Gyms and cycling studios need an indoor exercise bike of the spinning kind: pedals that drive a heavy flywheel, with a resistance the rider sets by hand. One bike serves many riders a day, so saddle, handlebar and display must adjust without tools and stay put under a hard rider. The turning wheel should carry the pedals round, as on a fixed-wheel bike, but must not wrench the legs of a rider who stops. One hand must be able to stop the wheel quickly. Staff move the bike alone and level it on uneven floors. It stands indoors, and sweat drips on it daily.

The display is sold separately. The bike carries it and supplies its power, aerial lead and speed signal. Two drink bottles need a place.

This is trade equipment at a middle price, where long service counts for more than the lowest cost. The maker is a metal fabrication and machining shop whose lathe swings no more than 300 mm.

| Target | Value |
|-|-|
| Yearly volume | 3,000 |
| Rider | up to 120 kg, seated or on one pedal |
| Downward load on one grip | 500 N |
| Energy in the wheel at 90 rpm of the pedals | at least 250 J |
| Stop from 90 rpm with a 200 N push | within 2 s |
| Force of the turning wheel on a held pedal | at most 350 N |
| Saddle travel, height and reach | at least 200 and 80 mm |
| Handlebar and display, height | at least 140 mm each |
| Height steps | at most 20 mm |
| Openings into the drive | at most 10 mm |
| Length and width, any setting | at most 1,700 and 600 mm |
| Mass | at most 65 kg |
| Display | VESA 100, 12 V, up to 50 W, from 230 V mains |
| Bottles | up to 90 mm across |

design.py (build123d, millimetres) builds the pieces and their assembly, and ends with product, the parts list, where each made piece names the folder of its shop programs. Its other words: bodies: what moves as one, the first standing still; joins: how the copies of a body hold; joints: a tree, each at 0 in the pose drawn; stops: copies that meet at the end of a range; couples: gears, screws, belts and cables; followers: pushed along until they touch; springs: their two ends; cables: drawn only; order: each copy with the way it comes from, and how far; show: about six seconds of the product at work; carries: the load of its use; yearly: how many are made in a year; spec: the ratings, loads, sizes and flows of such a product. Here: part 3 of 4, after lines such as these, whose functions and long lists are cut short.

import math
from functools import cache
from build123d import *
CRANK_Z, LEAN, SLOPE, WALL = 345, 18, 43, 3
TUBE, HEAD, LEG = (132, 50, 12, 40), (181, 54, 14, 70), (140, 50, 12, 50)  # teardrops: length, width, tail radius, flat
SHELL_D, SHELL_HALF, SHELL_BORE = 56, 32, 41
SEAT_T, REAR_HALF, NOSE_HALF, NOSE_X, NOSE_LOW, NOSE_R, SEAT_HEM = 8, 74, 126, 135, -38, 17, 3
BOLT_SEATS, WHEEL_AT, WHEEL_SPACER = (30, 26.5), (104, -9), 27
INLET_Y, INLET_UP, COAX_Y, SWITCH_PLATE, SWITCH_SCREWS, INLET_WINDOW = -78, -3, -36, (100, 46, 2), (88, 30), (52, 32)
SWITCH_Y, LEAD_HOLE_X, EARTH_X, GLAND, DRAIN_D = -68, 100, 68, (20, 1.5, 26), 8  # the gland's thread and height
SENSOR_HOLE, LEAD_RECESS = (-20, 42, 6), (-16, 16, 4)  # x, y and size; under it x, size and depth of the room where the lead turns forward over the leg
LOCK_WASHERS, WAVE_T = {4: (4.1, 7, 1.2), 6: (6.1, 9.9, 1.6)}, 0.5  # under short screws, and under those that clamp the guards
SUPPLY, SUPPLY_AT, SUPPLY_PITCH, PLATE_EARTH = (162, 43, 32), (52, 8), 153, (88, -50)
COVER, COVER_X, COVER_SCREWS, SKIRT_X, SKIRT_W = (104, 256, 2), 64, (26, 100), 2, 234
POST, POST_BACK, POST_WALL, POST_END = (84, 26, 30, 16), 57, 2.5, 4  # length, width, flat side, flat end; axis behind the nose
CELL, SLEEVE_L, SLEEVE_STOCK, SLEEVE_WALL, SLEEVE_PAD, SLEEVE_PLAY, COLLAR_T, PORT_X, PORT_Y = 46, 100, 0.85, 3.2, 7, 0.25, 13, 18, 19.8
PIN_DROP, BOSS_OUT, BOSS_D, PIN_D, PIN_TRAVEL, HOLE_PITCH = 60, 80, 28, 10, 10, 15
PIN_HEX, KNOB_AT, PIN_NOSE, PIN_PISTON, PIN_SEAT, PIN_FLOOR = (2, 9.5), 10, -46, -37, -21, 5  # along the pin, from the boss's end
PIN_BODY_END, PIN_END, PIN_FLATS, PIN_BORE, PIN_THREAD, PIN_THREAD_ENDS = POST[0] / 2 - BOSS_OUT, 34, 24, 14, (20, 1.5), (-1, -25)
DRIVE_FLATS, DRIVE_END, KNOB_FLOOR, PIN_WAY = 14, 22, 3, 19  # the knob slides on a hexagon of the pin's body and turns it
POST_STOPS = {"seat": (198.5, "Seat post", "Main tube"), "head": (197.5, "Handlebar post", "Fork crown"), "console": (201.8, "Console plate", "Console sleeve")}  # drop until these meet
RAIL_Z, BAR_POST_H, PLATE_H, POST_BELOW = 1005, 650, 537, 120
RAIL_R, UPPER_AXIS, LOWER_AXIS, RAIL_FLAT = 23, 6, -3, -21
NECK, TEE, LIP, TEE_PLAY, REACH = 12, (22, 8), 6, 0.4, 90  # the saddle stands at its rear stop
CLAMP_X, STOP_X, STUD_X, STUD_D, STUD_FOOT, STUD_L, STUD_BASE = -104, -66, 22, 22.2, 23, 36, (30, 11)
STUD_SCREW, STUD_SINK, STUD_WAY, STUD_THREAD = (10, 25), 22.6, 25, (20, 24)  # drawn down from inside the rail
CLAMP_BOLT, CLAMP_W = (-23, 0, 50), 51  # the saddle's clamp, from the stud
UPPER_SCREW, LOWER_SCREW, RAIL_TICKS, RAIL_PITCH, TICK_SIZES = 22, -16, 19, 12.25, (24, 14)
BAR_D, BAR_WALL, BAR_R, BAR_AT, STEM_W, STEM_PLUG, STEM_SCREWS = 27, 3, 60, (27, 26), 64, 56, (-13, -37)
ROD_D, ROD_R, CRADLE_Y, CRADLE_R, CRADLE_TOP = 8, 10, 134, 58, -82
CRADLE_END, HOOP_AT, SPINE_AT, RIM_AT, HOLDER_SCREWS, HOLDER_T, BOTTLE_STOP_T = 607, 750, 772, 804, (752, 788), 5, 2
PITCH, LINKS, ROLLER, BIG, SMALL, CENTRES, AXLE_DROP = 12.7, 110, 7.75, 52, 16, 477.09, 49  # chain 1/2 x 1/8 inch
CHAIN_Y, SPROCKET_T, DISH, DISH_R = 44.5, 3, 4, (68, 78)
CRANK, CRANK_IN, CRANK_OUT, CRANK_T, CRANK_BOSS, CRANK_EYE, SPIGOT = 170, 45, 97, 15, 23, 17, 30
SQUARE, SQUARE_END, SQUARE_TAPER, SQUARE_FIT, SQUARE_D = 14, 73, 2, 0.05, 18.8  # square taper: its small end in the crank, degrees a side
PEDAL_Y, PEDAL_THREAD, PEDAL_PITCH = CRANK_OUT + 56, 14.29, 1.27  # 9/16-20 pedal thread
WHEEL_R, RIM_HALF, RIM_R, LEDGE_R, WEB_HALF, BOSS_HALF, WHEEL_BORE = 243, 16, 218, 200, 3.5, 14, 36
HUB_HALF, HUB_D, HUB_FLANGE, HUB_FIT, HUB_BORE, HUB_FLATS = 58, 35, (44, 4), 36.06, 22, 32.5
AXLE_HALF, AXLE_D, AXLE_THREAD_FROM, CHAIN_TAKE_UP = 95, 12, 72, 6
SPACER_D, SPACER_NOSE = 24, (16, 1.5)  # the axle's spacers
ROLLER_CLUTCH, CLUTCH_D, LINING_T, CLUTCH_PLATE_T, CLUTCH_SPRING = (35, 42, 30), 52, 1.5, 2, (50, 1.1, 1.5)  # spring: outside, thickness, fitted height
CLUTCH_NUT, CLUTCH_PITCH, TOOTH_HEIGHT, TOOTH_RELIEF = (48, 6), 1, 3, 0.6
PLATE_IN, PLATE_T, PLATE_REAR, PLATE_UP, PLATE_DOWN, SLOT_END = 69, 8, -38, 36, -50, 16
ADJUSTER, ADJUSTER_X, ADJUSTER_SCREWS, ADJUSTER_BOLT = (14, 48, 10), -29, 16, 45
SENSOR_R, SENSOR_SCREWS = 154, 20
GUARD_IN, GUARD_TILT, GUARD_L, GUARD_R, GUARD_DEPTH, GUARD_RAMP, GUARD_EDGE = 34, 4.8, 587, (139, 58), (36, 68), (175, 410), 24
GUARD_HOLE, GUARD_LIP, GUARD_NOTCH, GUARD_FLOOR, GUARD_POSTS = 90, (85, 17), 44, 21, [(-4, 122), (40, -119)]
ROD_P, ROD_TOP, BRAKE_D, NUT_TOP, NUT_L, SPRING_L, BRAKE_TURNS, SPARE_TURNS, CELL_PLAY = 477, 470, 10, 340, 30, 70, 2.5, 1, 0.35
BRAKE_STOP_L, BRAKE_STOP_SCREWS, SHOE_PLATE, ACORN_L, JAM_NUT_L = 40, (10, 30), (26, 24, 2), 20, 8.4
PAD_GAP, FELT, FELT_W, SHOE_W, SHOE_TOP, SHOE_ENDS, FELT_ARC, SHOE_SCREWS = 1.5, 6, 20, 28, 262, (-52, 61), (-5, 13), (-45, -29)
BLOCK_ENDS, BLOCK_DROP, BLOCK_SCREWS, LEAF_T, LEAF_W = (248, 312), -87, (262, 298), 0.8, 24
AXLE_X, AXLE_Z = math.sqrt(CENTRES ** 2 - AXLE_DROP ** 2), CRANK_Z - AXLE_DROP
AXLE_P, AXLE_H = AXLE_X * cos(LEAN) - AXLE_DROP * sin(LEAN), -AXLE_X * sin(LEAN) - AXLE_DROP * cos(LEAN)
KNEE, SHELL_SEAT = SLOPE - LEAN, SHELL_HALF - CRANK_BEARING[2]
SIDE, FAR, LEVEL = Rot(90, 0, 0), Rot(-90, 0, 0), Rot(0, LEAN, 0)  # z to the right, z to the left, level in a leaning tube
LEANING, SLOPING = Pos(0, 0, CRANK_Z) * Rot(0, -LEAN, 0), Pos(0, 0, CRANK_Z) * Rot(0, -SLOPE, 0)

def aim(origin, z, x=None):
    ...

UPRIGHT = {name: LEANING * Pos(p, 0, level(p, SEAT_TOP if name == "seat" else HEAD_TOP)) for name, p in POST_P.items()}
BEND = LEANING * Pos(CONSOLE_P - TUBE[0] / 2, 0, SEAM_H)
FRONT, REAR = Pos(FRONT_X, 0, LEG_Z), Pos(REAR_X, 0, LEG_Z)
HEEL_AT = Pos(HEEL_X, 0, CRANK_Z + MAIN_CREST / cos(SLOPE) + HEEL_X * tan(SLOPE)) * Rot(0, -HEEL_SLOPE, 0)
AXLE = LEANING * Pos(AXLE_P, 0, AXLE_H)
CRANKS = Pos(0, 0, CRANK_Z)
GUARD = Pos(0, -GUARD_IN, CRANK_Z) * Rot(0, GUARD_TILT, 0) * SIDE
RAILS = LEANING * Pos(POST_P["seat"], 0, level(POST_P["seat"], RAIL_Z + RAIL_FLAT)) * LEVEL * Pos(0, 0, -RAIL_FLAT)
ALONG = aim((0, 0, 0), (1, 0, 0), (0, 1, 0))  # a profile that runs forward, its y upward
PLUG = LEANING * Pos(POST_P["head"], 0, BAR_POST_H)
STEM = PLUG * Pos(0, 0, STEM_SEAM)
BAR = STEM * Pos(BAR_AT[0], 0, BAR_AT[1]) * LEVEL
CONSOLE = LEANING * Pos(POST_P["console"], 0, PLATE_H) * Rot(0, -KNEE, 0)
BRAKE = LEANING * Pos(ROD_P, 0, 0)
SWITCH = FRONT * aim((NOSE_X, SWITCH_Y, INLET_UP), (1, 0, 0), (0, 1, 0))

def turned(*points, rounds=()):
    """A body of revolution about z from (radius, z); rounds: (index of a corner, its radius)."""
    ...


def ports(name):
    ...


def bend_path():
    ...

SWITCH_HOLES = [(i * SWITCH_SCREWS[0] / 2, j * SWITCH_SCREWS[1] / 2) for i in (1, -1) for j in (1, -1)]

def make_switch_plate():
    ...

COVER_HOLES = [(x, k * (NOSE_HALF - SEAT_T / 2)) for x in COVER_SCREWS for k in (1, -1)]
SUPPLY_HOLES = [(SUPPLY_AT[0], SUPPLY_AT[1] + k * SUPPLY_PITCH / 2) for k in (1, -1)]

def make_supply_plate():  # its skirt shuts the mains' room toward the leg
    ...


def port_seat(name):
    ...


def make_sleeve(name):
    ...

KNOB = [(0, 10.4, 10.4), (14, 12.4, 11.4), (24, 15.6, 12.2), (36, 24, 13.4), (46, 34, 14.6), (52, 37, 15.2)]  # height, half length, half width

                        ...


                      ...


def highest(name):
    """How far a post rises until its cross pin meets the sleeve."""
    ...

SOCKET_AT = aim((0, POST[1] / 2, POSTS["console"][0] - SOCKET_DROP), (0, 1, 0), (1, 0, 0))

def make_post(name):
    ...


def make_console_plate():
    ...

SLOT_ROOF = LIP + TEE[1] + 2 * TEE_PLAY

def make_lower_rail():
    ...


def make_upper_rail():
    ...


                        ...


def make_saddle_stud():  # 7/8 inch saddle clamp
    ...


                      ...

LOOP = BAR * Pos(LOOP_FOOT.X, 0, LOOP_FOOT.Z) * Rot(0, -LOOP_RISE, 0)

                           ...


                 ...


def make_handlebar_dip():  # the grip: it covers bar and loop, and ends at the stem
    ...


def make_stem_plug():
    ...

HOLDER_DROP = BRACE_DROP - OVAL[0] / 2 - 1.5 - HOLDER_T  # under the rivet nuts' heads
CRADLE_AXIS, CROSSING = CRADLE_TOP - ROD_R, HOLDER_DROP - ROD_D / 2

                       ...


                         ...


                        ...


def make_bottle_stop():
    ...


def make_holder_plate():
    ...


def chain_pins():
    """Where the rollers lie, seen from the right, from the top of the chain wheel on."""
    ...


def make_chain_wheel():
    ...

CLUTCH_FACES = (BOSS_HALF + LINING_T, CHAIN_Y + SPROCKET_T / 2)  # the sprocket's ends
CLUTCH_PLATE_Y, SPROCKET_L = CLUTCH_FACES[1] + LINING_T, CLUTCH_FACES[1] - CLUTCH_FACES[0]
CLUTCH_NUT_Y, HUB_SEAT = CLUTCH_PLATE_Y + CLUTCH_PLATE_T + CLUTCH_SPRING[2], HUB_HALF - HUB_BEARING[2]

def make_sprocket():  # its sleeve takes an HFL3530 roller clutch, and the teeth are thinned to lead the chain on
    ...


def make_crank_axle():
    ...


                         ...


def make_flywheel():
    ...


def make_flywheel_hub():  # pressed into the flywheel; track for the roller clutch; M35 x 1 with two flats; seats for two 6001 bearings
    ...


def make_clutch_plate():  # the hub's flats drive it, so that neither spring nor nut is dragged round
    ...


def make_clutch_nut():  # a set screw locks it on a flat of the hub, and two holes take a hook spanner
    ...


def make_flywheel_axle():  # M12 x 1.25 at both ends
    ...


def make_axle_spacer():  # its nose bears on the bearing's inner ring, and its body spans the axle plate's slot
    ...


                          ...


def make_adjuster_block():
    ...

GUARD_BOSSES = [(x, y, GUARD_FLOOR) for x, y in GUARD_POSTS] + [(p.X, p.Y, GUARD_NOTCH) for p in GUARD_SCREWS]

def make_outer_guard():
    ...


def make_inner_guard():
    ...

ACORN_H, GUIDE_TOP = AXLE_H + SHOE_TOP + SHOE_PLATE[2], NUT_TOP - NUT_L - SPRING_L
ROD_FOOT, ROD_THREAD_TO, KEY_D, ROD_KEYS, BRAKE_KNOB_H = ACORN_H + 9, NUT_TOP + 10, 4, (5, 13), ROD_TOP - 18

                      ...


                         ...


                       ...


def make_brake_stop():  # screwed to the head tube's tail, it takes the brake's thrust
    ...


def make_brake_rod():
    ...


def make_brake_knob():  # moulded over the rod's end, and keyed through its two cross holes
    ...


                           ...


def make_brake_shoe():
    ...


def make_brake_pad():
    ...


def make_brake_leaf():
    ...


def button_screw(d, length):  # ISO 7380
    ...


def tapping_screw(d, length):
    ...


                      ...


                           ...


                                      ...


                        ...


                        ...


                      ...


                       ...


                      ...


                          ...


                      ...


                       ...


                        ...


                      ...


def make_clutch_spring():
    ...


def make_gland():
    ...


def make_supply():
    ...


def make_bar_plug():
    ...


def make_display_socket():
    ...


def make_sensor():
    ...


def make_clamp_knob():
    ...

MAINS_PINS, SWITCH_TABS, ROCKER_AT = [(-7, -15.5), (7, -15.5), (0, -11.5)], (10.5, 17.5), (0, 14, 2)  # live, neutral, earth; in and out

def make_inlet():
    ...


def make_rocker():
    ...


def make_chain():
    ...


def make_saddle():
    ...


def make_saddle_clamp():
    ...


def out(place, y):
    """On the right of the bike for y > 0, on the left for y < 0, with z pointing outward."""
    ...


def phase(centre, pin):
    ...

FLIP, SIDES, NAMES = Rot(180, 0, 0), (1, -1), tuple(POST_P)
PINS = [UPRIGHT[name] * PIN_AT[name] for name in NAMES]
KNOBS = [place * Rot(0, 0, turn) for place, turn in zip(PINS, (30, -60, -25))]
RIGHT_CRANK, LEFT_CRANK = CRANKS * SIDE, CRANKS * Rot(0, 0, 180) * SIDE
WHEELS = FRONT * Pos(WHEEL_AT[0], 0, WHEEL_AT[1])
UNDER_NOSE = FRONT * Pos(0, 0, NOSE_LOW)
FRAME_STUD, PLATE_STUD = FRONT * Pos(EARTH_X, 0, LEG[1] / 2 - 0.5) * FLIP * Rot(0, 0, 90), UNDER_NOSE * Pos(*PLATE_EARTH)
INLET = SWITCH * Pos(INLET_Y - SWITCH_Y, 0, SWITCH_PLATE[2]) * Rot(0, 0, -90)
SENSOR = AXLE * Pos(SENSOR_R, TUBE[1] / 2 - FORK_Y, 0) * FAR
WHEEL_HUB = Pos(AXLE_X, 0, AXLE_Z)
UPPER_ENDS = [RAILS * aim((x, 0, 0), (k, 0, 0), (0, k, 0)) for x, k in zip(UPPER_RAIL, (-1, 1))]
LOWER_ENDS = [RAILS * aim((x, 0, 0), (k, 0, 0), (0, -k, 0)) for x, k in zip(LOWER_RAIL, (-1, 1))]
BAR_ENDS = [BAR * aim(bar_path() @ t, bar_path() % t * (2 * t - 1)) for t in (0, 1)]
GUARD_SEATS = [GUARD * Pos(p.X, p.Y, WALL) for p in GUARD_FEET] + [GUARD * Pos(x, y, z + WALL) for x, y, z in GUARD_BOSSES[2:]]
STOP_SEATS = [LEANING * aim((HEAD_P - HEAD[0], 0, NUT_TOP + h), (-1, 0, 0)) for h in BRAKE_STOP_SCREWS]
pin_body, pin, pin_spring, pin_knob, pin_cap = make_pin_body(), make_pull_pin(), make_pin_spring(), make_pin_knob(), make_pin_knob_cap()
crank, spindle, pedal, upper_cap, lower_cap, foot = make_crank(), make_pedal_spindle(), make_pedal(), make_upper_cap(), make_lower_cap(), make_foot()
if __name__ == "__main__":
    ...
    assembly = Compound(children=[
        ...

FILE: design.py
        *[out(WHEELS, k * (NOSE_HALF + 3.2 + WHEEL_SPACER)) * button_screw(8, 40) for k in SIDES],  # Wheel bolt
        SWITCH * make_switch_plate(),  # Switch plate-1
        *[SWITCH * Pos(x, y, SWITCH_PLATE[2]) * button_screw(4, 10) for x, y in SWITCH_HOLES],  # Switch plate screw
        INLET * make_inlet(),  # Mains inlet-1

        INLET * make_rocker(),  # Mains rocker-1

        SWITCH * Pos(COAX_Y - SWITCH_Y, 0, SWITCH_PLATE[2]) * make_coax_socket(),  # Coaxial socket-1
        SWITCH * Pos(COAX_Y - SWITCH_Y, 0, 0) * FLIP * nut(9.5, 12, 2.5),  # Coaxial nut-1
        *[at * make_earth_tag() for at in (FRAME_STUD, PLATE_STUD)],  # Earth tag
        *[at * button_screw(4, 10) for at in (FRAME_STUD * Pos(0, 0, 1.3), PLATE_STUD * Pos(0, 0, -COVER[2]) * FLIP)],  # Earth screw
        FRAME_STUD * FLIP * washer(4.3, 8, 0.5),  # Earth tooth washer-1
        FRAME_STUD * Pos(0, 0, 0.8) * washer(4.3, 9, 0.5),  # Earth washer-1
        PLATE_STUD * Pos(0, 0, 0.8) * lock_nut(4, 7, 3.2, 5),  # Earth nut-1
        UNDER_NOSE * make_supply_plate(),  # Supply plate-1
        UNDER_NOSE * Pos(*SUPPLY_AT) * Rot(0, 0, 90) * make_supply(),  # Power supply-1
        *[UNDER_NOSE * Pos(x, y, -COVER[2]) * FLIP * button_screw(3, 12) for x, y in SUPPLY_HOLES],  # Supply screw
        *[UNDER_NOSE * Pos(x, y, 3) * washer(3.2, 7, 0.5) for x, y in SUPPLY_HOLES],  # Supply washer
        *[UNDER_NOSE * Pos(x, y, 3.5) * lock_nut(3, 5.5, 2.4, 4) for x, y in SUPPLY_HOLES],  # Supply nut
        FRONT * Pos(LEAD_HOLE_X, 0, LEG[1] / 2) * FLIP * make_gland(),  # Cable gland-1
        *[UNDER_NOSE * Pos(x, y, -COVER[2]) * FLIP * washer(*LOCK_WASHERS[4]) for x, y in COVER_HOLES],  # Supply plate lock washer
        *[UNDER_NOSE * Pos(x, y, -COVER[2] - LOCK_WASHERS[4][2]) * FLIP * button_screw(4, 10) for x, y in COVER_HOLES],  # Supply plate screw
        SENSOR * make_sensor(),  # Speed sensor-1
        *[SENSOR * Pos(0, k * SENSOR_SCREWS, 3) * button_screw(3, 8) for k in SIDES],  # Sensor screw
        UPRIGHT["seat"] * make_sleeve("seat"),  # Seat sleeve-1
        UPRIGHT["head"] * make_sleeve("head"),  # Head sleeve-1
        UPRIGHT["console"] * make_sleeve("console"),  # Console sleeve-1
        *[UPRIGHT[name] * Pos(x, y, port_seat(name)) * tapping_screw(3.9, 19) for name in NAMES for x, y in ports(name)],  # Sleeve screw
        *[at * pin_body for at in KNOBS],  # Pin body
        *[at * pin for at in PINS],  # Pull pin
        *[at * Pos(0, 0, PIN_SEAT) * pin_spring for at in PINS],  # Pin spring
        *[at * Pos(0, 0, KNOB_AT) * pin_knob for at in KNOBS],  # Pin knob
        *[at * Pos(0, 0, DRIVE_END + KNOB_FLOOR + 0.01) * lock_nut(6, 10, 5.2, 7) for at in PINS],  # Pin nut
        *[at * Pos(0, 0, KNOB_AT + KNOB[-1][0]) * pin_cap for at in KNOBS],  # Pin knob cap
        UPRIGHT["seat"] * make_post("seat"),  # Seat post-1
        RAILS * ALONG * make_lower_rail(),  # Lower rail-1
        *[at * lower_cap for at in LOWER_ENDS],  # Lower rail cap
        *[at * Pos(0, -LOWER_SCREW, 3) * button_screw(4, 10) for at in LOWER_ENDS],  # Lower cap screw
        RAILS * Pos(CLAMP_X, 0, LIP) * make_holding_nut(),  # Holding nut-1
        RAILS * Pos(CLAMP_X, 0, RAIL_FLAT) * make_clamp_knob(),  # Clamp knob-1
        RAILS * Pos(STOP_X, 0, RAIL_FLAT) * FLIP * button_screw(6, 40),  # Stop screw-1
        RAILS * ALONG * make_upper_rail(),  # Upper rail-1
        *[at * upper_cap for at in UPPER_ENDS],  # Upper rail cap
        *[at * Pos(0, UPPER_SCREW, 3) * button_screw(4, 10) for at in UPPER_ENDS],  # Upper cap screw
        RAILS * Pos(STUD_X, 0, STUD_FOOT) * make_saddle_stud(),  # Saddle stud-1
        RAILS * Pos(STUD_X, 0, SLOT_ROOF + STUD_SINK / 2 - 1.12 * STUD_SCREW[0]) * FLIP * make_stud_screw(),  # Stud screw-1
        RAILS * Pos(STUD_X, 0, 0) * make_saddle_clamp(),  # Saddle clamp-1
        RAILS * Pos(STUD_X, 0, 0) * make_saddle(),  # Saddle-1
        out(RAILS * Pos(STUD_X, 0, 0) * Pos(CLAMP_BOLT), CLAMP_W / 2) * button_screw(8, 60),  # Saddle bolt-1
        out(RAILS * Pos(STUD_X, 0, 0) * Pos(CLAMP_BOLT), -CLAMP_W / 2) * nut(8, 13, 6.8),  # Saddle nut-1
        UPRIGHT["head"] * make_post("head"),  # Handlebar post-1
        PLUG * make_stem_plug(),  # Stem plug-1
        STEM * SIDE * make_stem(),  # Stem-1
        *[PLUG * aim((POST[0] / 2, 0, h), (1, 0, 0)) * button_screw(8, 20) for h in STEM_SCREWS],  # Stem screw
        BAR * make_handlebar(),  # Handlebar-1
        LOOP * make_handlebar_loop(),  # Handlebar loop-1
        BAR * make_handlebar_dip(),  # Handlebar dip-1
        *[at * make_bar_plug() for at in BAR_ENDS],  # Bar plug
        UPRIGHT["console"] * make_post("console"),  # Console post-1
        CONSOLE * make_console_plate(),  # Console plate-1
        UPRIGHT["console"] * SOCKET_AT * make_display_socket(),  # Display socket-1
        *[UPRIGHT[name] * cross_pin_at(name) * make_cross_pin() for name in NAMES],  # Cross pin
        SLOPING * make_bottle_rim(),  # Bottle rim-1
        SLOPING * make_bottle_spine(),  # Bottle spine-1
        *[SLOPING * Pos(HOOP_AT, -k * CRADLE_Y, CRADLE_AXIS) * make_bottle_hoop() for k in SIDES],  # Bottle hoop
        *[SLOPING * Pos(CRADLE_END - ROD_D / 2, -k * CRADLE_Y, CRADLE_AXIS) * ALONG * make_bottle_stop() for k in SIDES],  # Bottle stop
        SLOPING * Pos(0, 0, HOLDER_DROP) * make_holder_plate(),  # Holder plate-1
        *[SLOPING * Pos(m, 0, HOLDER_DROP) * FLIP * button_screw(8, 25) for m in HOLDER_SCREWS],  # Holder screw
        *[out(CRANKS, k * SHELL_SEAT) * washer(29.6, 47, 14) for k in SIDES],  # Crank bearing outer ring
        *[out(CRANKS, k * SHELL_SEAT) * washer(20, 29, 14) for k in SIDES],  # Crank bearing inner ring
        RIGHT_CRANK * make_crank_axle(),  # Crank axle-1
        RIGHT_CRANK * make_crank_spacer(),  # Crank spacer-1
        out(CRANKS, -SHELL_HALF) * washer(20.2, 26, 1),  # Crank shim-1
        out(CRANKS, -SHELL_HALF - 1) * make_axle_lock_nut(),  # Crank axle nut-1
        RIGHT_CRANK * crank,  # Right crank-1
        LEFT_CRANK * crank,  # Left crank-1
        out(CRANKS, CHAIN_Y - SPROCKET_T / 2) * phase((0, 0), chain_pins()[0]) * make_chain_wheel(),  # Chain wheel-1
        *[out(CRANKS, k * SQUARE_END) * washer(8.2, 19.7, 2.75) for k in SIDES],  # Crank washer
        *[out(CRANKS, k * (SQUARE_END + 2.75)) * make_crank_screw() for k in SIDES],  # Crank screw
        *[out(CRANKS, k * CRANK_OUT) * make_crank_cap() for k in SIDES],  # Crank cap
        RIGHT_CRANK * Pos(CRANK, 0, CRANK_OUT) * spindle,  # Right pedal spindle-1
        LEFT_CRANK * Pos(CRANK, 0, CRANK_OUT) * spindle,  # Left pedal spindle-1
        Pos(CRANK, 2 - PEDAL_Y, CRANK_Z) * pedal,  # Right pedal-1
        Pos(-CRANK, PEDAL_Y - 2, CRANK_Z) * pedal,  # Left pedal-1
        out(CRANKS, CHAIN_Y) * make_chain(),  # Chain-1
        AXLE * SIDE * make_flywheel(),  # Flywheel-1
        out(AXLE * Pos(-SENSOR_R, 0, 0), WEB_HALF) * turned((0, 0), (6, 0), (6, 10), (0, 10)),  # Sensor magnet-1
        AXLE * SIDE * make_flywheel_hub(),  # Flywheel hub-1
        *[out(AXLE, y) * make_clutch_lining() for y in (BOSS_HALF, CLUTCH_FACES[1])],  # Clutch lining
        out(WHEEL_HUB, CLUTCH_FACES[0]) * phase((AXLE_X, -AXLE_DROP), chain_pins()[40]) * make_sprocket(),  # Sprocket-1
        out(AXLE, (sum(CLUTCH_FACES) - ROLLER_CLUTCH[2]) / 2) * washer(*ROLLER_CLUTCH),  # Roller clutch-1
        out(AXLE, CLUTCH_PLATE_Y) * make_clutch_plate(),  # Clutch plate-1
        out(AXLE, CLUTCH_PLATE_Y + CLUTCH_PLATE_T) * make_clutch_spring(),  # Clutch spring-1
        out(AXLE, CLUTCH_NUT_Y) * make_clutch_nut(),  # Clutch nut-1
        out(AXLE, CLUTCH_NUT_Y) * aim((HUB_FLATS / 2 + 8, 0, CLUTCH_NUT[1] / 2), (1, 0, 0)) * make_set_screw(),  # Clutch set screw-1
        *[out(AXLE, k * HUB_SEAT) * washer(17.7, 28, 8) for k in SIDES],  # Hub bearing outer ring
        *[out(AXLE, k * HUB_SEAT) * washer(12, 17.1, 8) for k in SIDES],  # Hub bearing inner ring
        AXLE * SIDE * make_flywheel_axle(),  # Flywheel axle-1
        *[out(AXLE, k * HUB_HALF) * make_axle_spacer() for k in SIDES],  # Axle spacer
        *[out(AXLE, k * (PLATE_IN + PLATE_T)) * washer(13, 24, 2.5) for k in SIDES],  # Axle washer
        *[out(AXLE, k * (PLATE_IN + PLATE_T + 2.5)) * make_flange_nut() for k in SIDES],  # Axle nut
        *[out(AXLE * Pos(ADJUSTER_X, 0, 0), k * (PLATE_IN - ADJUSTER[2] / 2)) * make_adjuster_block() for k in SIDES],  # Adjuster block
        *[out(AXLE * Pos(ADJUSTER_X, 0, j * ADJUSTER_SCREWS), k * (PLATE_IN + PLATE_T)) * button_screw(6, 16) for k in SIDES for j in SIDES],  # Adjuster block screw
        *[AXLE * aim((-SPACER_D / 2 - ADJUSTER_BOLT, -k * (PLATE_IN - ADJUSTER[2] / 2), 0), (-1, 0, 0), (0, 0, 1)) * hex_bolt(ADJUSTER_BOLT) for k in SIDES],  # Adjuster bolt
        *[AXLE * aim((ADJUSTER_X - ADJUSTER[0] / 2, -k * (PLATE_IN - ADJUSTER[2] / 2), 0), (-1, 0, 0), (0, 0, 1)) * nut(6, 10, 5.2) for k in SIDES],  # Adjuster nut
        GUARD * make_inner_guard(),  # Inner guard-1
        GUARD * make_outer_guard(),  # Outer guard-1
        *[at * washer(5.3, 10, WAVE_T) for at in GUARD_SEATS],  # Guard spring washer
        *[at * Pos(0, 0, WAVE_T) * button_screw(5, 30) for at in GUARD_SEATS[:2]],  # Inner guard screw
        GUARD_SEATS[2] * Pos(0, 0, WAVE_T) * button_screw(5, 16),  # Guard tab screw-1
        *[GUARD * Pos(x, y, z + WALL) * tapping_screw(4.2, 13) for x, y, z in GUARD_BOSSES[:2]],  # Rear guard screw
        *[at * Pos(0, 0, WAVE_T) * button_screw(5, 16) for at in GUARD_SEATS[3:]],  # Front guard screw
        BRAKE * Pos(0, 0, GUIDE_TOP) * make_brake_spring(),  # Brake spring-1
        BRAKE * Pos(0, 0, NUT_TOP) * make_block_nut(),  # Block nut-1
        BRAKE * Pos(0, 0, NUT_TOP) * make_brake_stop(),  # Brake stop-1
        *[at * washer(*LOCK_WASHERS[6]) for at in STOP_SEATS],  # Brake stop lock washer
        *[at * Pos(0, 0, LOCK_WASHERS[6][2]) * button_screw(6, 16) for at in STOP_SEATS],  # Brake stop screw
        BRAKE * make_brake_rod(),  # Brake rod-1
        BRAKE * Pos(0, 0, BRAKE_KNOB_H) * make_brake_knob(),  # Brake knob-1
        BRAKE * Pos(0, 0, BRAKE_KNOB_H + 34) * make_brake_knob_cap(),  # Brake knob cap-1
        BRAKE * Pos(0, 0, ACORN_H + ACORN_L) * nut(10, 16, JAM_NUT_L),  # Brake lock nut-1
        BRAKE * Pos(0, 0, ACORN_H + ACORN_L) * FLIP * make_acorn_nut(),  # Acorn nut-1
        AXLE * make_brake_shoe(),  # Brake shoe-1
        BRAKE * Pos(0, 0, AXLE_H + SHOE_TOP) * make_shoe_plate(),  # Shoe plate-1
        AXLE * Rot(0, FELT_ARC[0], 0) * make_brake_pad(),  # Brake pad-1
        AXLE * make_brake_leaf(),  # Brake leaf-1
        *[AXLE * Pos(x, 0, SHOE_TOP + LEAF_T) * tapping_screw(4.2, 13) for x in SHOE_SCREWS],  # Shoe screw
        *[SLOPING * Pos(m, 0, BLOCK_DROP - LEAF_T) * FLIP * hex_bolt(12) for m in BLOCK_SCREWS],  # Leaf bolt
    ])


# ---------------------------------------------------------------- product
def at(place, x=0, y=0, z=0): return list((place * Pos(x, y, z)).position)
def way(place, x, y, z): return list(Vector(at(place, x, y, z)) - place.position)
def copies(name, *numbers): return [f"{name}-{k}" for k in numbers or (1,)]
def some(name, count): return copies(name, *range(1, count + 1))
def ones(*names): return [f"{name}-1" for name in names]
def put(names, direction=None, travel=40): return {"put": names if isinstance(names, list) else [names], **({"from": direction, "travel": travel} if direction else {})}
def times(k, direction): return [k * v for v in direction]
def back(direction): return times(-1, direction)
def thread(male, d, pitch, z0, z1): return {"male": male, "d": d, "pitch": pitch, "from": [0, 0, z0], "to": [0, 0, z1]}
def unit(name, material, finish, grams, *threads): return {"bought": name, "material": material, "finish": finish, "grams": grams, **({"threads": list(threads)} if threads else {})}


def pairs(name, direction, travel=40, numbers=(1, 2)):
    """The right copy from one way, the left from the other."""
    return [put(f"{name}-{k}", v, travel) for k, v in zip(numbers, (direction, back(direction)))]


X, Y, Z, RIGHT = [1, 0, 0], [0, 1, 0], [0, 0, 1], [0, -1, 0]
P, H, M, Q = way(LEANING, 1, 0, 0), way(LEANING, 0, 0, 1), way(SLOPING, 1, 0, 0), way(SLOPING, 0, 0, 1)
SECTION, WROUGHT, FREE_CUTTING = "aluminium 6063-T6", "aluminium 6061-T6", "free-cutting steel 11SMnPb30"
FRAME, DARK, BLACK, BRIGHT, ZINC, FLAKE = "#c4c7cb paint", "#202124 paint", "black plastic", "aluminium", "zinc steel", "zinc flake steel"

MADE = {
    (SECTION, FRAME): ["Main tube", "Seat tube", "Head tube", "Console tube", "Console bend", "Step tube", "Brace", "Right fork leg", "Left fork leg", "Brake block", "Rod guide", "Rear leg seat", "Nose"],
    (WROUGHT, FRAME): ["Gusset", "Axle plate", "Crank shell", "Pin boss", "Heel plate", "Cheek", "Guard tab", "Nip plate"], ("aluminium A356", FRAME): ["Fork crown"],
    (SECTION, DARK): ["Leg"],
    (SECTION, BRIGHT): ["Seat post", "Handlebar post", "Console post", "Lower rail", "Upper rail"],
    (WROUGHT, BRIGHT): ["Console plate", "Block nut", "Brake stop"],
    ("ABS", BLACK): ["Leg cap", "Step protector", "Pin knob", "Pin knob cap", "Lower rail cap", "Upper rail cap", "Inner guard"],
    ("ABS", "#2b2d31 plastic"): ["Outer guard"], ("ABS", "#c0281e plastic"): ["Brake knob", "Brake knob cap"],
    ("PA6-GF30", BLACK): ["Seat sleeve", "Head sleeve", "Console sleeve", "Brake shoe"], ("rubber NR", "black rubber"): ["Stretching pad"],
    ("felt", "grey felt"): ["Brake pad"], ("phenolic laminate", "brown plastic"): ["Clutch lining"],
    ("steel DC01", DARK): ["Bottle stop"], ("galvanised steel DX51D", ZINC): ["Supply plate"],
    ("structural steel S355", DARK): ["Bottle rim", "Bottle spine", "Bottle hoop", "Holder plate", "Handlebar", "Handlebar loop", "Stem", "Stem plug"],
    ("mild steel S235", ZINC): ["Holding nut", "Adjuster block", "Wheel spacer", "Crank spacer"], (FREE_CUTTING, ZINC): ["Pin body", "Clutch nut", "Axle spacer"],
    ("steel C45", "chrome"): ["Saddle stud"], ("case-hardening steel 16MnCr5", "blackened steel"): ["Flywheel hub"],
    ("stainless steel 303", "stainless steel"): ["Pull pin"], ("stainless steel 304", "stainless steel"): ["Brake rod", "Shoe plate", "Switch plate", "Clutch plate"], ("spring steel", "blackened steel"): ["Pin spring", "Brake spring", "Brake leaf"],
    ("alloy steel 42CrMo4", "blackened steel"): ["Crank axle", "Flywheel axle"], ("steel C45", "blackened steel"): ["Sprocket"],
    ("structural steel S355", "chrome"): ["Right crank", "Left crank", "Chain wheel"], ("cast iron", "chrome"): ["Flywheel"]}
STANDARD = {
    "ISO7380 M3x8": ["Sensor screw"], "ISO7380 M3x12": ["Supply screw"], "ISO7380 M4x10": ["Switch plate screw", "Earth screw", "Supply plate screw", "Lower cap screw", "Upper cap screw"],
    "ISO7380 M5x10": ["Pad screw"], "ISO7380 M5x16": ["Front guard screw", "Guard tab screw"], "ISO7380 M5x30": ["Inner guard screw"], "ISO7380 M6x16": ["Adjuster block screw", "Brake stop screw"], "ISO7380 M6x40": ["Stop screw"],
    "ISO7380 M8x20": ["Stem screw"], "ISO7380 M8x25": ["Holder screw"], "ISO7380 M8x40": ["Wheel bolt"], "ISO7380 M8x60": ["Saddle bolt"], "ISO7380 M8x70": ["Rear leg bolt"],
    "ISO7380 M8x80": ["Front leg bolt"], "ISO10642 M10x25": ["Stud screw"], "ISO4026 M3x8": ["Clutch set screw"],
    "ISO4017 M6x12": ["Leaf bolt"], "ISO4017 M6x45": ["Adjuster bolt"], "TAPPING 2.9x13": ["Leg cap screw"], "TAPPING 3.9x19": ["Sleeve screw"], "TAPPING 4.2x13": ["Shoe screw", "Rear guard screw"],
    "ISO10511 M3": ["Supply nut"], "ISO10511 M4": ["Earth nut"], "ISO7040 M6": ["Pin nut"], "ISO7040 M8": ["Leg nut"],
    "ISO4032 M6": ["Adjuster nut"], "ISO4032 M8": ["Saddle nut"], "ISO4032 M10": ["Brake lock nut"], "ISO4032 M12": ["Foot nut"], "DIN1587 M10": ["Acorn nut"],
    "ISO7089 M3": ["Supply washer"], "DIN137 M4": ["Earth washer"], "DIN137 M5": ["Guard spring washer"], "ISO7089 M8": ["Leg washer", "Wheel washer"], "ISO7089 M12": ["Axle washer"], "MAGNET 12x10": ["Sensor magnet"]}
# Sweat drips on the whole bike: button screws are stainless A2-70, with the nuts and washers that lie open; the high-strength fasteners have zinc flake
STAINLESS = [name for size, names in STANDARD.items() if "ISO7380" in size for name in names] + ["Saddle nut", "Leg nut", "Leg washer", "Wheel washer"]
INLET_NAME, WHEEL_NAME, SADDLE_NAME = "IEC appliance inlet with switch and fuse, C14, 10 A, snap-in, 2 mm", "polyurethane wheel 76 x 25, bore 12.7", "saddle with 22.2 mm clamp"
pieces = {name: {"folder": name.lower().replace(" ", "_"), "material": material, "finish": finish} for (material, finish), names in MADE.items() for name in names}
pieces |= {name: {"bought": size, **({"finish": "stainless steel"} if name in STAINLESS else {})} for size, names in STANDARD.items() for name in names}
pieces |= {
    **{f"Crank bearing {side} ring": unit("sealed ball bearing 6204-2RS, 20 x 47 x 14", "steel", "steel", grams) for side, grams in (("outer", 70), ("inner", 36))},
    **{f"Hub bearing {side} ring": unit("sealed ball bearing 6001-2RS, 12 x 28 x 8", "steel", "steel", grams) for side, grams in (("outer", 15), ("inner", 7))},
    "Supply plate lock washer": unit("spring lock washer M4, DIN 7980, square section, 4.1 x 7 x 1.2", "stainless steel", "stainless steel", 0.2),
    "Brake stop lock washer": unit("spring lock washer M6, DIN 7980, square section, 6.1 x 9.9 x 1.6", "stainless steel", "stainless steel", 0.6),
    "Guard rivet nut": unit("blind rivet nut M5, flat head, sheet 0.5-3, steel", ZINC, ZINC, 2, thread(False, 5, 0.8, -6.5, -12)),
    "Holder rivet nut": unit("blind rivet nut M8, flat head, sheet 0.5-3, steel", ZINC, ZINC, 6, thread(False, 8, 1.25, -8.5, -16.5)),
    "Leg rivet nut": unit("blind rivet nut M8, small head 12 x 0.5, sheet 3-5.5, steel", ZINC, ZINC, 7, thread(False, 8, 1.25, -11, -19)),
    "Foot": unit("levelling foot M12 x 36, overmoulded base 57, 300 kg", "steel", "black rubber", 95, thread(True, 12, 1.75, 14, 50)),
    "Wheel centre": unit(WHEEL_NAME, "pa6", "grey plastic", 35), "Wheel tyre": unit(WHEEL_NAME, "polyurethane", "black rubber", 65),
    "Mains inlet": unit(INLET_NAME, "pa6", BLACK, 27), "Mains rocker": unit(INLET_NAME, "pc", "red plastic", 1.5),
    "Coaxial socket": unit("coaxial F panel socket, 3/8-32", "brass", "nickel", 7, thread(True, 9.5, 0.79, 0, -12)),
    "Coaxial nut": unit("panel nut 3/8-32", "brass", "nickel", 1, thread(False, 9.5, 0.79, 0, 2.5)),
    "Earth tag": unit("ring terminal M4, bare", "copper", "tin", 0.5), "Power supply": unit("constant voltage LED driver 12 V, 60 W, 162 x 43 x 32", "white plastic, potted", "white plastic", 400),
    "Earth tooth washer": unit("serrated lock washer M4, DIN 6798 A", "stainless steel", "stainless steel", 0.1),
    "Cable gland": unit("cable gland M20 x 1.5 with a seal for three leads, nylon, IP68", "pa6", "grey plastic", 10, thread(True, *GLAND[:2], 0, -8)),
    "Speed sensor": unit("reed speed sensor 12 V with lead", "abs", BLACK, 10), "Display socket": unit("panel socket for the display, 12 V 5 A, signal and coaxial", "pa6", BLACK, 6),
    "Clamp knob": unit("fluted knob 40 with stud M8 x 35", "steel stud in a pa6 knob", BLACK, 55, thread(True, 8, 1.25, 0, 35)),
    "Saddle": unit(SADDLE_NAME, "padded polypropylene shell", BLACK, 380), "Saddle clamp": unit(SADDLE_NAME, "steel", "chrome", 260),
    "Bar plug": unit("rubber bar end plug 30, for a bore of 21", "rubber", "black rubber", 7),
    "Handlebar dip": unit("PVC plastisol, dipped on 1.5 thick over an adhesive primer and cured", "soft PVC resin", "black rubber", 210),
    "Crank shim": unit("shim ring 20 x 26 x 1", "steel", "steel", 2),
    "Cross pin": unit("slotted spring pin 6 x 35, ISO 8752, stainless", "stainless steel", "stainless steel", 5),
    "Crank washer": unit("washer 8.2 x 19.7 x 2.75", "steel", ZINC, 5), "Crank screw": unit("socket crank screw M8x1 x 25, class 12.9", "steel", FLAKE, 17, thread(True, 8, 1, 0, -25)),
    "Crank cap": unit("crank cap M22x1", "pa6", BLACK, 3, thread(True, 22, 1, 0, -6)),
    # the left pedal's thread is left-handed, as its crank is tapped
    **{f"{hand} pedal spindle": unit(f"{hand.lower()} pedal with toe cage and strap, 9/16-20", "alloy steel", "chrome", 110, thread(True, PEDAL_THREAD, PEDAL_PITCH, 0, -14)) for hand in ("Right", "Left")},
    **{f"{hand} pedal": unit(f"{hand.lower()} pedal with toe cage and strap, 9/16-20", "aluminium", "#3a3c40 paint", 380) for hand in ("Right", "Left")},
    "Chain": unit("roller chain 410, 1/2 x 1/8 inch, 110 links", "steel", "grey steel", 400),
    "Roller clutch": unit("drawn cup roller clutch with needle bearings HFL3530, 35 x 42 x 30, 121 N m", "steel", "steel", 58),
    "Clutch spring": unit("torque limiter's disc spring 50 x 35.5 x 1.1, free 2.5, 1300 N at 1.5", "spring steel", "blackened steel", 8),
    "Crank axle nut": unit("slotted lock nut KM4, M20x1", "steel", FLAKE, 19, thread(False, 20, 1, 0, 6)),
    "Axle nut": unit("flange nut M12x1.25, DIN 6923", "steel", FLAKE, 21, thread(False, AXLE_D, 1.25, 0, 12))}
pieces["Stud screw"]["finish"] = FLAKE
pieces["Brake leaf"]["flexible"] = pieces["Handlebar dip"]["flexible"] = True
pieces["Pin body"]["threads"], pieces["Pin boss"]["threads"] = [thread(True, *PIN_THREAD, *PIN_THREAD_ENDS)], [thread(False, *PIN_THREAD, 0, CELL + WALL - BOSS_OUT)]
pieces["Flywheel hub"]["threads"], pieces["Clutch nut"]["threads"] = [thread(True, HUB_D, CLUTCH_PITCH, CLUTCH_NUT_Y - 2, HUB_HALF)], [thread(False, HUB_D, CLUTCH_PITCH, 0, CLUTCH_NUT[1])]
pieces["Brake rod"]["threads"], pieces["Block nut"]["threads"] = [thread(True, BRAKE_D, 1.5, ROD_FOOT, ROD_THREAD_TO)], [thread(False, BRAKE_D, 1.5, 0, -NUT_L)]

WELDS = {  # MIG fillets; the bottle holder's crossings are resistance welded
    "Main tube-1": ones("Crank shell", "Rear leg seat", "Heel plate", "Seat tube", "Step tube", "Head tube", "Brake block", "Guard tab") + some("Gusset", 2),
    "Seat tube-1": ones("Step tube", "Pin boss"), "Head tube-1": ones("Fork crown", "Brace", "Rod guide") + ["Pin boss-2"],
    "Console tube-1": ones("Brace", "Console bend") + ["Pin boss-3"], "Right fork leg-1": ones("Fork crown", "Nose", "Axle plate", "Nip plate"),
    "Left fork leg-1": ones("Fork crown", "Nose") + ["Axle plate-2"], "Nose-1": ones("Console bend") + some("Cheek", 2), "Fork crown-1": some("Gusset", 2),
    "Seat post-1": ["Lower rail-1"], "Console post-1": ["Console plate-1"], "Right crank-1": ["Chain wheel-1"],
    "Stem-1": ones("Stem plug", "Handlebar"), "Handlebar-1": ["Handlebar loop-1"],
    "Bottle rim-1": ones("Holder plate", "Bottle spine") + some("Bottle hoop", 2) + some("Bottle stop", 2), "Bottle spine-1": ones("Holder plate") + some("Bottle hoop", 2)}
joins = [[a, b, "weld"] for a, others in WELDS.items() for b in others]
joins += [[c, tube, "crimp"] for c, tube in zip(some("Guard rivet nut", 4), ones("Main tube", "Step tube", "Right fork leg", "Right fork leg"))]
joins += [[c, "Brace-1", "crimp"] for c in some("Holder rivet nut", 2)] + [[c, "Nose-1", "crimp"] for c in some("Leg rivet nut", 4)]
joins += [[f"Pin knob cap-{k}", f"Pin knob-{k}", "glue"] for k in (1, 2, 3)] + [[c, "Handlebar-1", "press"] for c in some("Bar plug", 2)]
joins += [[f"{name} bearing outer ring-{k}", seat, "press"] for k in (1, 2) for name, seat in (("Crank", "Crank shell-1"), ("Hub", "Flywheel hub-1"))]  # nuts clamp the inner rings
joins += [[c, post, "press"] for c, post in zip(some("Cross pin", 3), ones("Seat post", "Handlebar post", "Console post"))]
joins += [[f"{a}-1", f"{b}-1", how] for a, b, how in (
    ("Step protector", "Step tube", "glue"), ("Brake knob cap", "Brake knob", "glue"), ("Brake pad", "Brake shoe", "glue"), ("Shoe plate", "Brake shoe", "glue"), ("Sensor magnet", "Flywheel", "glue"),
    ("Brake knob", "Brake rod", "overmould"), ("Flywheel hub", "Flywheel", "press"), ("Right crank", "Crank axle", "press"), ("Left crank", "Crank axle", "press"),
    ("Roller clutch", "Sprocket", "press"), ("Handlebar dip", "Handlebar", "glue"), ("Mains inlet", "Switch plate", "snap"), ("Display socket", "Console post", "snap"), ("Saddle clamp", "Saddle stud", "clamp"))]
# Thread locker holds the crank axle's nut and every screw that has no lock nut or spring washer, but for those of the earth and the switch plate and those in plastic

bodies = {
    "frame": ["Main tube-1"],
    "cranks": ones("Crank axle", "Crank spacer", "Crank shim", "Crank axle nut", "Right crank", "Left crank", "Chain wheel", "Right pedal spindle", "Left pedal spindle")
    + [c for name in ("Crank bearing inner ring", "Crank washer", "Crank screw", "Crank cap") for c in some(name, 2)],
    "right pedal": ["Right pedal-1"], "left pedal": ["Left pedal-1"],
    # Pedalling locks the roller clutch. When the flywheel overruns held pedals, the sprocket slips between its linings at 15 N m,
    # 290 N on a pedal, to spare the rider's legs; here it turns with the flywheel
    "flywheel": ones("Flywheel", "Sensor magnet", "Flywheel hub", "Sprocket", "Roller clutch", "Clutch plate", "Clutch spring", "Clutch nut", "Clutch set screw")
    + some("Clutch lining", 2) + some("Hub bearing outer ring", 2),
    "seat post": ones("Seat post", "Cross pin", "Lower rail", "Holding nut", "Stop screw") + some("Lower rail cap", 2) + some("Lower cap screw", 2),
    "slider": ones("Upper rail", "Saddle stud", "Stud screw", "Saddle clamp", "Saddle", "Saddle bolt", "Saddle nut") + some("Upper rail cap", 2) + some("Upper cap screw", 2), "clamp knob": ["Clamp knob-1"],
    "head post": ones("Handlebar post", "Stem plug", "Stem", "Handlebar", "Handlebar loop", "Handlebar dip") + some("Stem screw", 2) + some("Bar plug", 2) + ["Cross pin-2"],
    "console post": ones("Console post", "Console plate", "Display socket") + ["Cross pin-3"],
    **{f"{name} pin body": [f"Pin body-{k}"] for k, name in enumerate(NAMES, 1)},
    **{f"{name} pin": [f"{piece}-{k}" for piece in ("Pull pin", "Pin knob", "Pin nut", "Pin knob cap")] for k, name in enumerate(NAMES, 1)},
    "block nut": ["Block nut-1"], "brake rod": ones("Brake rod", "Brake knob", "Brake knob cap", "Brake lock nut", "Acorn nut"),
    "brake shoe": ones("Brake shoe", "Brake pad", "Shoe plate") + some("Shoe screw", 2), "rocker": ["Mains rocker-1"],
    **{f"wheel {k}": [f"Wheel centre-{k}", f"Wheel tyre-{k}"] for k in (1, 2)}}
POST_COPIES = dict(zip(NAMES, ones("Seat post", "Handlebar post", "Console post")))
joints = [
    {"name": "cranks", "type": "hinge", "on": "frame", "moves": "cranks", "at": at(CRANKS), "axis": Y},
    {"name": "flywheel", "type": "hinge", "on": "frame", "moves": "flywheel", "at": at(AXLE), "axis": Y},
    # the adjuster bolts move the flywheel's axle along its slots to tension the chain; it stands as set
    # the rider's foot keeps each pedal level
    *[{"name": f"{hand} pedal", "type": "hinge", "on": "cranks", "moves": f"{hand} pedal", "at": at(CRANKS, k * CRANK, -k * PEDAL_Y), "axis": Y, "holds_by": "hand"} for hand, k in zip(("right", "left"), SIDES)],
    # a post is freed by a turn of its knob and a pull; screwed home again, the pin's body wedges the post in its sleeve
    *[{"name": f"{name} clamp", "type": "screw", "on": "frame", "moves": f"{name} pin body", "at": at(place), "axis": way(place, 0, 0, -1), "pitch": PIN_THREAD[1],
       "range": [360 * PIN_THREAD_ENDS[1] / PIN_THREAD[1], 0], "comes_out": True} for name, place in zip(NAMES, PINS)],
    *[{"name": f"{name} pin", "type": "slide", "on": f"{name} pin body", "moves": f"{name} pin", "at": at(place), "axis": way(place, 0, 0, 1), "range": [0, PIN_TRAVEL]} for name, place in zip(NAMES, PINS)],
    # each post's range ends just past its last hole, where its cross pin meets the sleeve
    *[{"name": f"{name} height", "type": "slide", "on": "frame", "moves": f"{name} post", "at": at(UPRIGHT[name]), "axis": H, "after": {f"{name} clamp": -360, f"{name} pin": PIN_TRAVEL},
       "range": [-POST_STOPS[name][0], highest(name)], "holds_by": [f"Pull pin-{k}", POST_COPIES[name]]} for k, name in enumerate(NAMES, 1)],
    {"name": "clamp", "type": "screw", "on": "seat post", "moves": "clamp knob", "at": at(RAILS, CLAMP_X), "axis": Z, "pitch": 1.25, "range": [-360 * TEE[1] / 1.25, 0], "comes_out": True},
    {"name": "reach", "type": "slide", "on": "seat post", "moves": "slider", "at": at(RAILS), "axis": X, "range": [0, REACH], "after": {"clamp": -180}, "holds_by": ["Holding nut-1", "Upper rail-1"]},
    # pushed or screwed down, the rod stops on the squeezed felt, and both moves share that stroke; the thread locks itself
    {"name": "quick stop", "type": "slide", "on": "frame", "moves": "block nut", "at": at(BRAKE, z=NUT_TOP), "axis": back(H), "range": [0, 1.5 * BRAKE_TURNS]},
    {"name": "resistance", "type": "screw", "on": "block nut", "moves": "brake rod", "at": at(BRAKE, z=NUT_TOP), "axis": back(H), "pitch": 1.5, "range": [-360 * SPARE_TURNS, 360 * BRAKE_TURNS]},
    # the leaf bends along its free length, and lifts the shoe against the acorn nut
    {"name": "shoe", "type": "hinge", "on": "frame", "moves": "brake shoe", "at": at(SLOPING, BLOCK_ENDS[1] + 14, 0, BLOCK_DROP), "axis": Y, "range": [-1, 2], "flexes": "Brake leaf-1"},
    {"name": "mains switch", "type": "hinge", "on": "frame", "moves": "rocker", "at": at(INLET, *ROCKER_AT), "axis": Y, "range": [0, 18]},
    *[{"name": f"wheel {k}", "type": "hinge", "on": "frame", "moves": f"wheel {k}", "at": at(WHEELS), "axis": Y} for k in (1, 2)]]

order = [
    put("Main tube-1"), put("Crank shell-1", RIGHT, 70), put("Brake block-1", back(Q)), put("Guard tab-1", RIGHT), put("Heel plate-1", way(HEEL_AT, 0, 0, 1)), put("Rear leg seat-1", back(Z), 60),
    put("Seat tube-1", H), put("Step tube-1", Z, 60), put("Pin boss-1", back(P)), put("Head tube-1", P, 80), put("Pin boss-2", P), put("Rod guide-1", back(H), 130),
    put("Fork crown-1", back(H)), {"group": "right fork leg", "steps": [put("Right fork leg-1"), put("Nip plate-1", back(P))]},
    put("@right fork leg", back(H)), put("Left fork leg-1", back(H)), *pairs("Gusset", RIGHT), *pairs("Axle plate", RIGHT),
    put("Nose-1", back(Z), 60), *pairs("Cheek", RIGHT), put("Brace-1", P), put("Console bend-1", Z), put("Console tube-1", P, 60), put("Pin boss-3", P),
    put(some("Guard rivet nut", 4), RIGHT, 15), put(some("Holder rivet nut", 2), back(Q), 20), put(some("Leg rivet nut", 4), back(Z), 25),
    put("Step protector-1", Z), put("Stretching pad-1", way(HEEL_AT, 0, 0, 1)), put(some("Pad screw", 2), way(HEEL_AT, 0, 0, 1), 15),
    *[{"put": names, "path": [times(14, Y), times(-280, P), times(200, RIGHT)]} for names in (["Speed sensor-1"], some("Sensor screw", 2))],
    put("Earth tooth washer-1", back(Z), 10), put("Earth tag-1", back(Z), 20), put("Earth washer-1", back(Z), 10), put("Earth screw-1", back(Z), 12), put("Cable gland-1", back(Z), 15),
    {"group": "switch", "steps": [put("Switch plate-1"), put(ones("Mains inlet", "Mains rocker"), X), put("Coaxial socket-1", X, 15), put("Coaxial nut-1", back(X), 15)]},
    put("@switch", X), put(some("Switch plate screw", 4), X, 12),
    {"group": "supply", "steps": [put("Supply plate-1"), put("Power supply-1", Z), put(some("Supply screw", 2), back(Z), 15),
                                 *[{"put": [f"Supply {name}-{k}"], "path": [times(7.5, Z), times(15 * j, Y)]} for name in ("washer", "nut") for k, j in enumerate(SIDES, 1)],
                                 put("Earth screw-2", back(Z), 12), put("Earth tag-2", Z, 10), put("Earth nut-1", Z, 10)]},
    put("@supply", back(Z), 50), put(some("Supply plate lock washer", 4), back(Z), 10), put(some("Supply plate screw", 4), back(Z), 12),
    put("Brake spring-1", H, 200), put("Block nut-1", H, 140), put("Brake stop-1", H, 100), put(some("Brake stop lock washer", 2), back(P), 10), put(some("Brake stop screw", 2), back(P), 20),
    put(ones("Seat sleeve", "Head sleeve", "Console sleeve"), H, 130), put(some("Sleeve screw", 6), H, 30),
    {"group": "brake knob", "steps": [put("Brake rod-1"), put("Brake knob-1", H), put("Brake knob cap-1", H, 10)]}, put("@brake knob", H, 380),
    put("Brake lock nut-1", back(H), 25), put("Acorn nut-1", back(H), 15),
    {"group": "brake shoe", "steps": [put("Brake shoe-1"), put("Brake pad-1", back(H), 10), put("Shoe plate-1", H, 10), put("Brake leaf-1", H, 10), put(some("Shoe screw", 2), H, 15)]},
    put("@brake shoe", back(H), 60), put(some("Leaf bolt", 2), back(Q), 15),
    {"group": "sprocket", "steps": [put("Sprocket-1"), put("Roller clutch-1", Y, 35)]},
    {"group": "flywheel", "steps": [
        put("Flywheel-1"), put("Flywheel hub-1", Y, 85), put("Sensor magnet-1", RIGHT, 10), put(["Hub bearing outer ring-2", "Hub bearing inner ring-2"], Y, 10), put("Flywheel axle-1", RIGHT, 160),
        put(["Hub bearing outer ring-1", "Hub bearing inner ring-1"], RIGHT, 50), *[put(c, RIGHT, 60) for c in ("Clutch lining-1", "@sprocket", "Clutch lining-2", "Clutch plate-1", "Clutch spring-1", "Clutch nut-1")],
        put("Clutch set screw-1", P, 10), *pairs("Axle spacer", RIGHT)]},
    {"put": ["@flywheel"], "path": [times(-48, P), way(SLOPING, -280, 0, -24), times(300, RIGHT)]},
    put(some("Adjuster block", 2), back(P), 20), *pairs("Adjuster block screw", RIGHT, 20, (1, 3)), *pairs("Adjuster block screw", RIGHT, 20, (2, 4)),
    put(some("Adjuster nut", 2), back(P), 10), put(some("Adjuster bolt", 2), back(P), 48), *pairs("Axle washer", RIGHT, 20), *pairs("Axle nut", RIGHT, 20),
    {"put": ["Inner guard-1"], "path": [times(2, RIGHT), times(-70, X), times(100, RIGHT)]}, put(some("Guard spring washer", 3), RIGHT, 10), put(some("Inner guard screw", 2) + ["Guard tab screw-1"], RIGHT, 35),
    put(["Crank bearing outer ring-1", "Crank bearing inner ring-1"], RIGHT, 25), put("Crank spacer-1", Y, 55), put(["Crank bearing outer ring-2", "Crank bearing inner ring-2"], Y, 15),
    put("Crank axle-1", RIGHT, 110), put("Crank shim-1", Y), put("Crank axle nut-1", Y),
    {"group": "right crank", "steps": [put("Right crank-1"), put("Chain wheel-1", Y, 15), {  # on the bike it goes over the arm after the chain is set, with the crank turned to the rear
        "put": ["Outer guard-1"], "turn": {"at": at(GUARD, GUARD_HOLE, 0, GUARD_DEPTH[0]), "axis": Z, "angle": 20}, "path": [times(115, X), times(300, RIGHT)]}]},
    put("@right crank", RIGHT, 80), put("Left crank-1", Y),
    *pairs("Crank washer", RIGHT, 25), *pairs("Crank screw", RIGHT, 50), *pairs("Crank cap", RIGHT, 10), {"put": ["Chain-1"], "in_place": "threaded"},
    put(copies("Guard spring washer", 4, 5), RIGHT), put(some("Rear guard screw", 2) + some("Front guard screw", 2), RIGHT),
    *[step for k, name in enumerate(("front leg", "rear leg")) for step in ({"group": name, "steps": [
        put(f"Leg-{k + 1}"), *pairs("Leg cap", RIGHT, 20, (2 * k + 1, 2 * k + 2)), *[put(copies(piece, 2 * k + 1, 2 * k + 2), back(Z)) for piece in ("Leg cap screw", "Foot nut", "Foot")]]},
        put(f"@{name}", back(Z), 60))],
    put(some("Rear leg bolt", 4), Z, 75), put(some("Leg washer", 8), back(Z), 20), put(some("Front leg bolt", 4), back(Z), 85), put(some("Leg nut", 4), back(Z), 20),
    *pairs("Wheel washer", RIGHT), *pairs("Wheel spacer", RIGHT), put(["Wheel centre-1", "Wheel tyre-1"], RIGHT), put(["Wheel centre-2", "Wheel tyre-2"], Y),
    *pairs("Wheel washer", RIGHT, 40, (3, 4)), *pairs("Wheel bolt", RIGHT, 50),
    {"group": "bottle holder", "steps": [put("Bottle rim-1"), {"put": ["Bottle spine-1"], "path": [times(12, M), times(-120, Q)]}, put(some("Bottle hoop", 2), back(Q), 90),
                                         put(some("Bottle stop", 2), back(M), 10), put("Holder plate-1", Q, 20)]},

    {"put": ["@bottle holder"], "turn": {"at": at(SLOPING, RIM_AT + 8, 0, HOLDER_DROP + HOLDER_T), "axis": Y, "angle": KNEE - 90}, "path": [times(-60, H), times(400, RIGHT)]},
    put(some("Holder screw", 2), back(Q), 30),
    {"group": "slider", "steps": [put("Upper rail-1"), put("Saddle stud-1", Z, 15), put("Stud screw-1", back(Z), 45), *pairs("Upper rail cap", back(X), 20), *pairs("Upper cap screw", back(X), 45)]},
    {"group": "seat post", "steps": [put("Seat post-1"), put("Lower rail-1", Z, 15), *pairs("Lower rail cap", back(X), 20), *pairs("Lower cap screw", back(X), 35), put("Holding nut-1", Z, 15),
                                    put("Clamp knob-1", back(Z)), put("@slider", X, 360), put("Stop screw-1", back(Z), 45)]},
    {"group": "bars", "steps": [put("Stem-1"), put("Stem plug-1", back(H), 10), put("Handlebar-1", way(LEANING, 1, 0, 1), 30), put("Handlebar loop-1", X, 20), {"put": ["Handlebar dip-1"], "in_place": "poured"},
                               *[put(f"Bar plug-{k}", way(place, 0, 0, 1), 20) for k, place in enumerate(BAR_ENDS, 1)], put("Handlebar post-1", back(H), 60), put(some("Stem screw", 2), P, 25)]},
    {"group": "console", "steps": [put("Console post-1"), put("Console plate-1", Q, 10), put("Display socket-1", Y, 15)]},
    put("@seat post", H, 220), put("@bars", H, 160), put("@console", H, 170),
    *[step for k, place in enumerate(PINS, 1) for step in ({"group": f"pull pin {k}", "steps": [
        put(f"Pull pin-{k}"), *[put(f"{piece}-{k}", way(place, 0, 0, 1), 70) for piece in ("Pin spring", "Pin body", "Pin knob", "Pin nut", "Pin knob cap")]]},
        put(f"@pull pin {k}", way(place, 0, 0, 1), 50))],
    put(some("Cross pin", 3), RIGHT, 60),
    put(ones("Saddle clamp", "Saddle"), Z), put("Saddle bolt-1", RIGHT, 65), put("Saddle nut-1", Y, 15),
    put(ones("Right pedal spindle", "Right pedal"), RIGHT, 20), put(ones("Left pedal spindle", "Left pedal"), Y, 20)]


def riser(y):
    """The way of a lead from the nose up the console tube and its post; its slack lies in the tube."""
    return [*[["frame", at(FRONT, LEAD_HOLE_X, y, LEG[1] / 2 + z), Z] for z in (-GLAND[2], SEAT_T)],
            *[["frame", at(BEND, (bend_path() @ t).X, y, (bend_path() @ t).Z), way(BEND, *-(bend_path() % t))] for t in (0.55, 0.3, 0)],
            *[["console post", at(UPRIGHT["console"], y, 0, z), H] for z in (-POST_BELOW, SOCKET_AT.position.Z - 30)], ["console post", at(UPRIGHT["console"] * SOCKET_AT, y, 0, -10), Y]]


SUPPLY_IN, SUPPLY_OUT = [Vector(at(UNDER_NOSE, SUPPLY_AT[0], SUPPLY_AT[1] + k * (SUPPLY[0] / 2 - 7), 0.62 * SUPPLY[2])) for k in (-1, 1)]
CORES, EARTH_PIN = ((-1, "brown plastic"), (1, "blue plastic")), ["frame", at(INLET, *MAINS_PINS[2], -32), back(X)]  # the live core passes the inlet's fuse, T 2 A; all tabs take insulated receptacles
cables = [
    *[{"d": 2.5, "finish": colour, "through": [  # inlet to switch
        ["frame", at(INLET, *pin, -32), back(X)], ["frame", at(INLET, 9 * k, -3, -44), Y], ["frame", at(INLET, 4 * k, SWITCH_TABS[0], -32), X]]} for (k, colour), pin in zip(CORES, MAINS_PINS)],
    *[{"d": 2.5, "finish": colour, "through": [  # switch to supply
        ["frame", at(INLET, 4 * k, SWITCH_TABS[1], -32), back(X)], ["frame", list(SUPPLY_IN + (20, -16, -2 * k)), back(X)], ["frame", list(SUPPLY_IN + (0, 0, -2 * k)), Y]]} for k, colour in CORES],
    {"d": 2.5, "finish": "green plastic", "through": [EARTH_PIN, ["frame", at(FRONT, EARTH_X + 4, -50, 14), Y], ["frame", at(FRAME_STUD, 13, 0, 2), Y]]},  # earth of the frame, on a bare pad
    {"d": 2.5, "finish": "green plastic", "through": [EARTH_PIN, ["frame", at(PLATE_STUD, 12, 0, 2), back(Z)]]},  # earth of the supply plate
    {"d": 4, "finish": BLACK, "through": [["frame", list(SUPPLY_OUT), Y], ["frame", at(FRONT, LEAD_HOLE_X - 22, 104, -18), X], *[["frame", at(FRONT, LEAD_HOLE_X, y, -20), RIGHT] for y in (80, 24)], *riser(4)]},  # 12 V to the display
    {"d": 4, "finish": BLACK, "through": [["frame", at(SWITCH, COAX_Y - SWITCH_Y, 0, -12), back(X)], ["frame", at(FRONT, LEAD_HOLE_X + 4, -20, -18), Y], *riser(-4)]},  # coaxial
    {"d": 2.5, "finish": BLACK, "through": [  # speed; a braided sleeve guards it at the holes, and silicone seals it into the nose
        ["frame", at(SENSOR), RIGHT], *[["frame", at(AXLE, SENSOR_R, -SENSOR_HOLE[1], h), back(H)] for h in (-60, -200)],
        *[["frame", at(FRONT, SENSOR_HOLE[0] + x, -SENSOR_HOLE[1], LEG[1] / 2 + z), heading] for x, z, heading in ((-1, SEAT_T + 2, back(Z)), (8, 0, [2, 0, -1]), (24, -5, X))],
        ["frame", at(FRONT, LEAD_HOLE_X - 34, -16, 6), X], ["frame", at(FRONT, LEAD_HOLE_X - 10, -3, -14), X], *riser(0)]}]
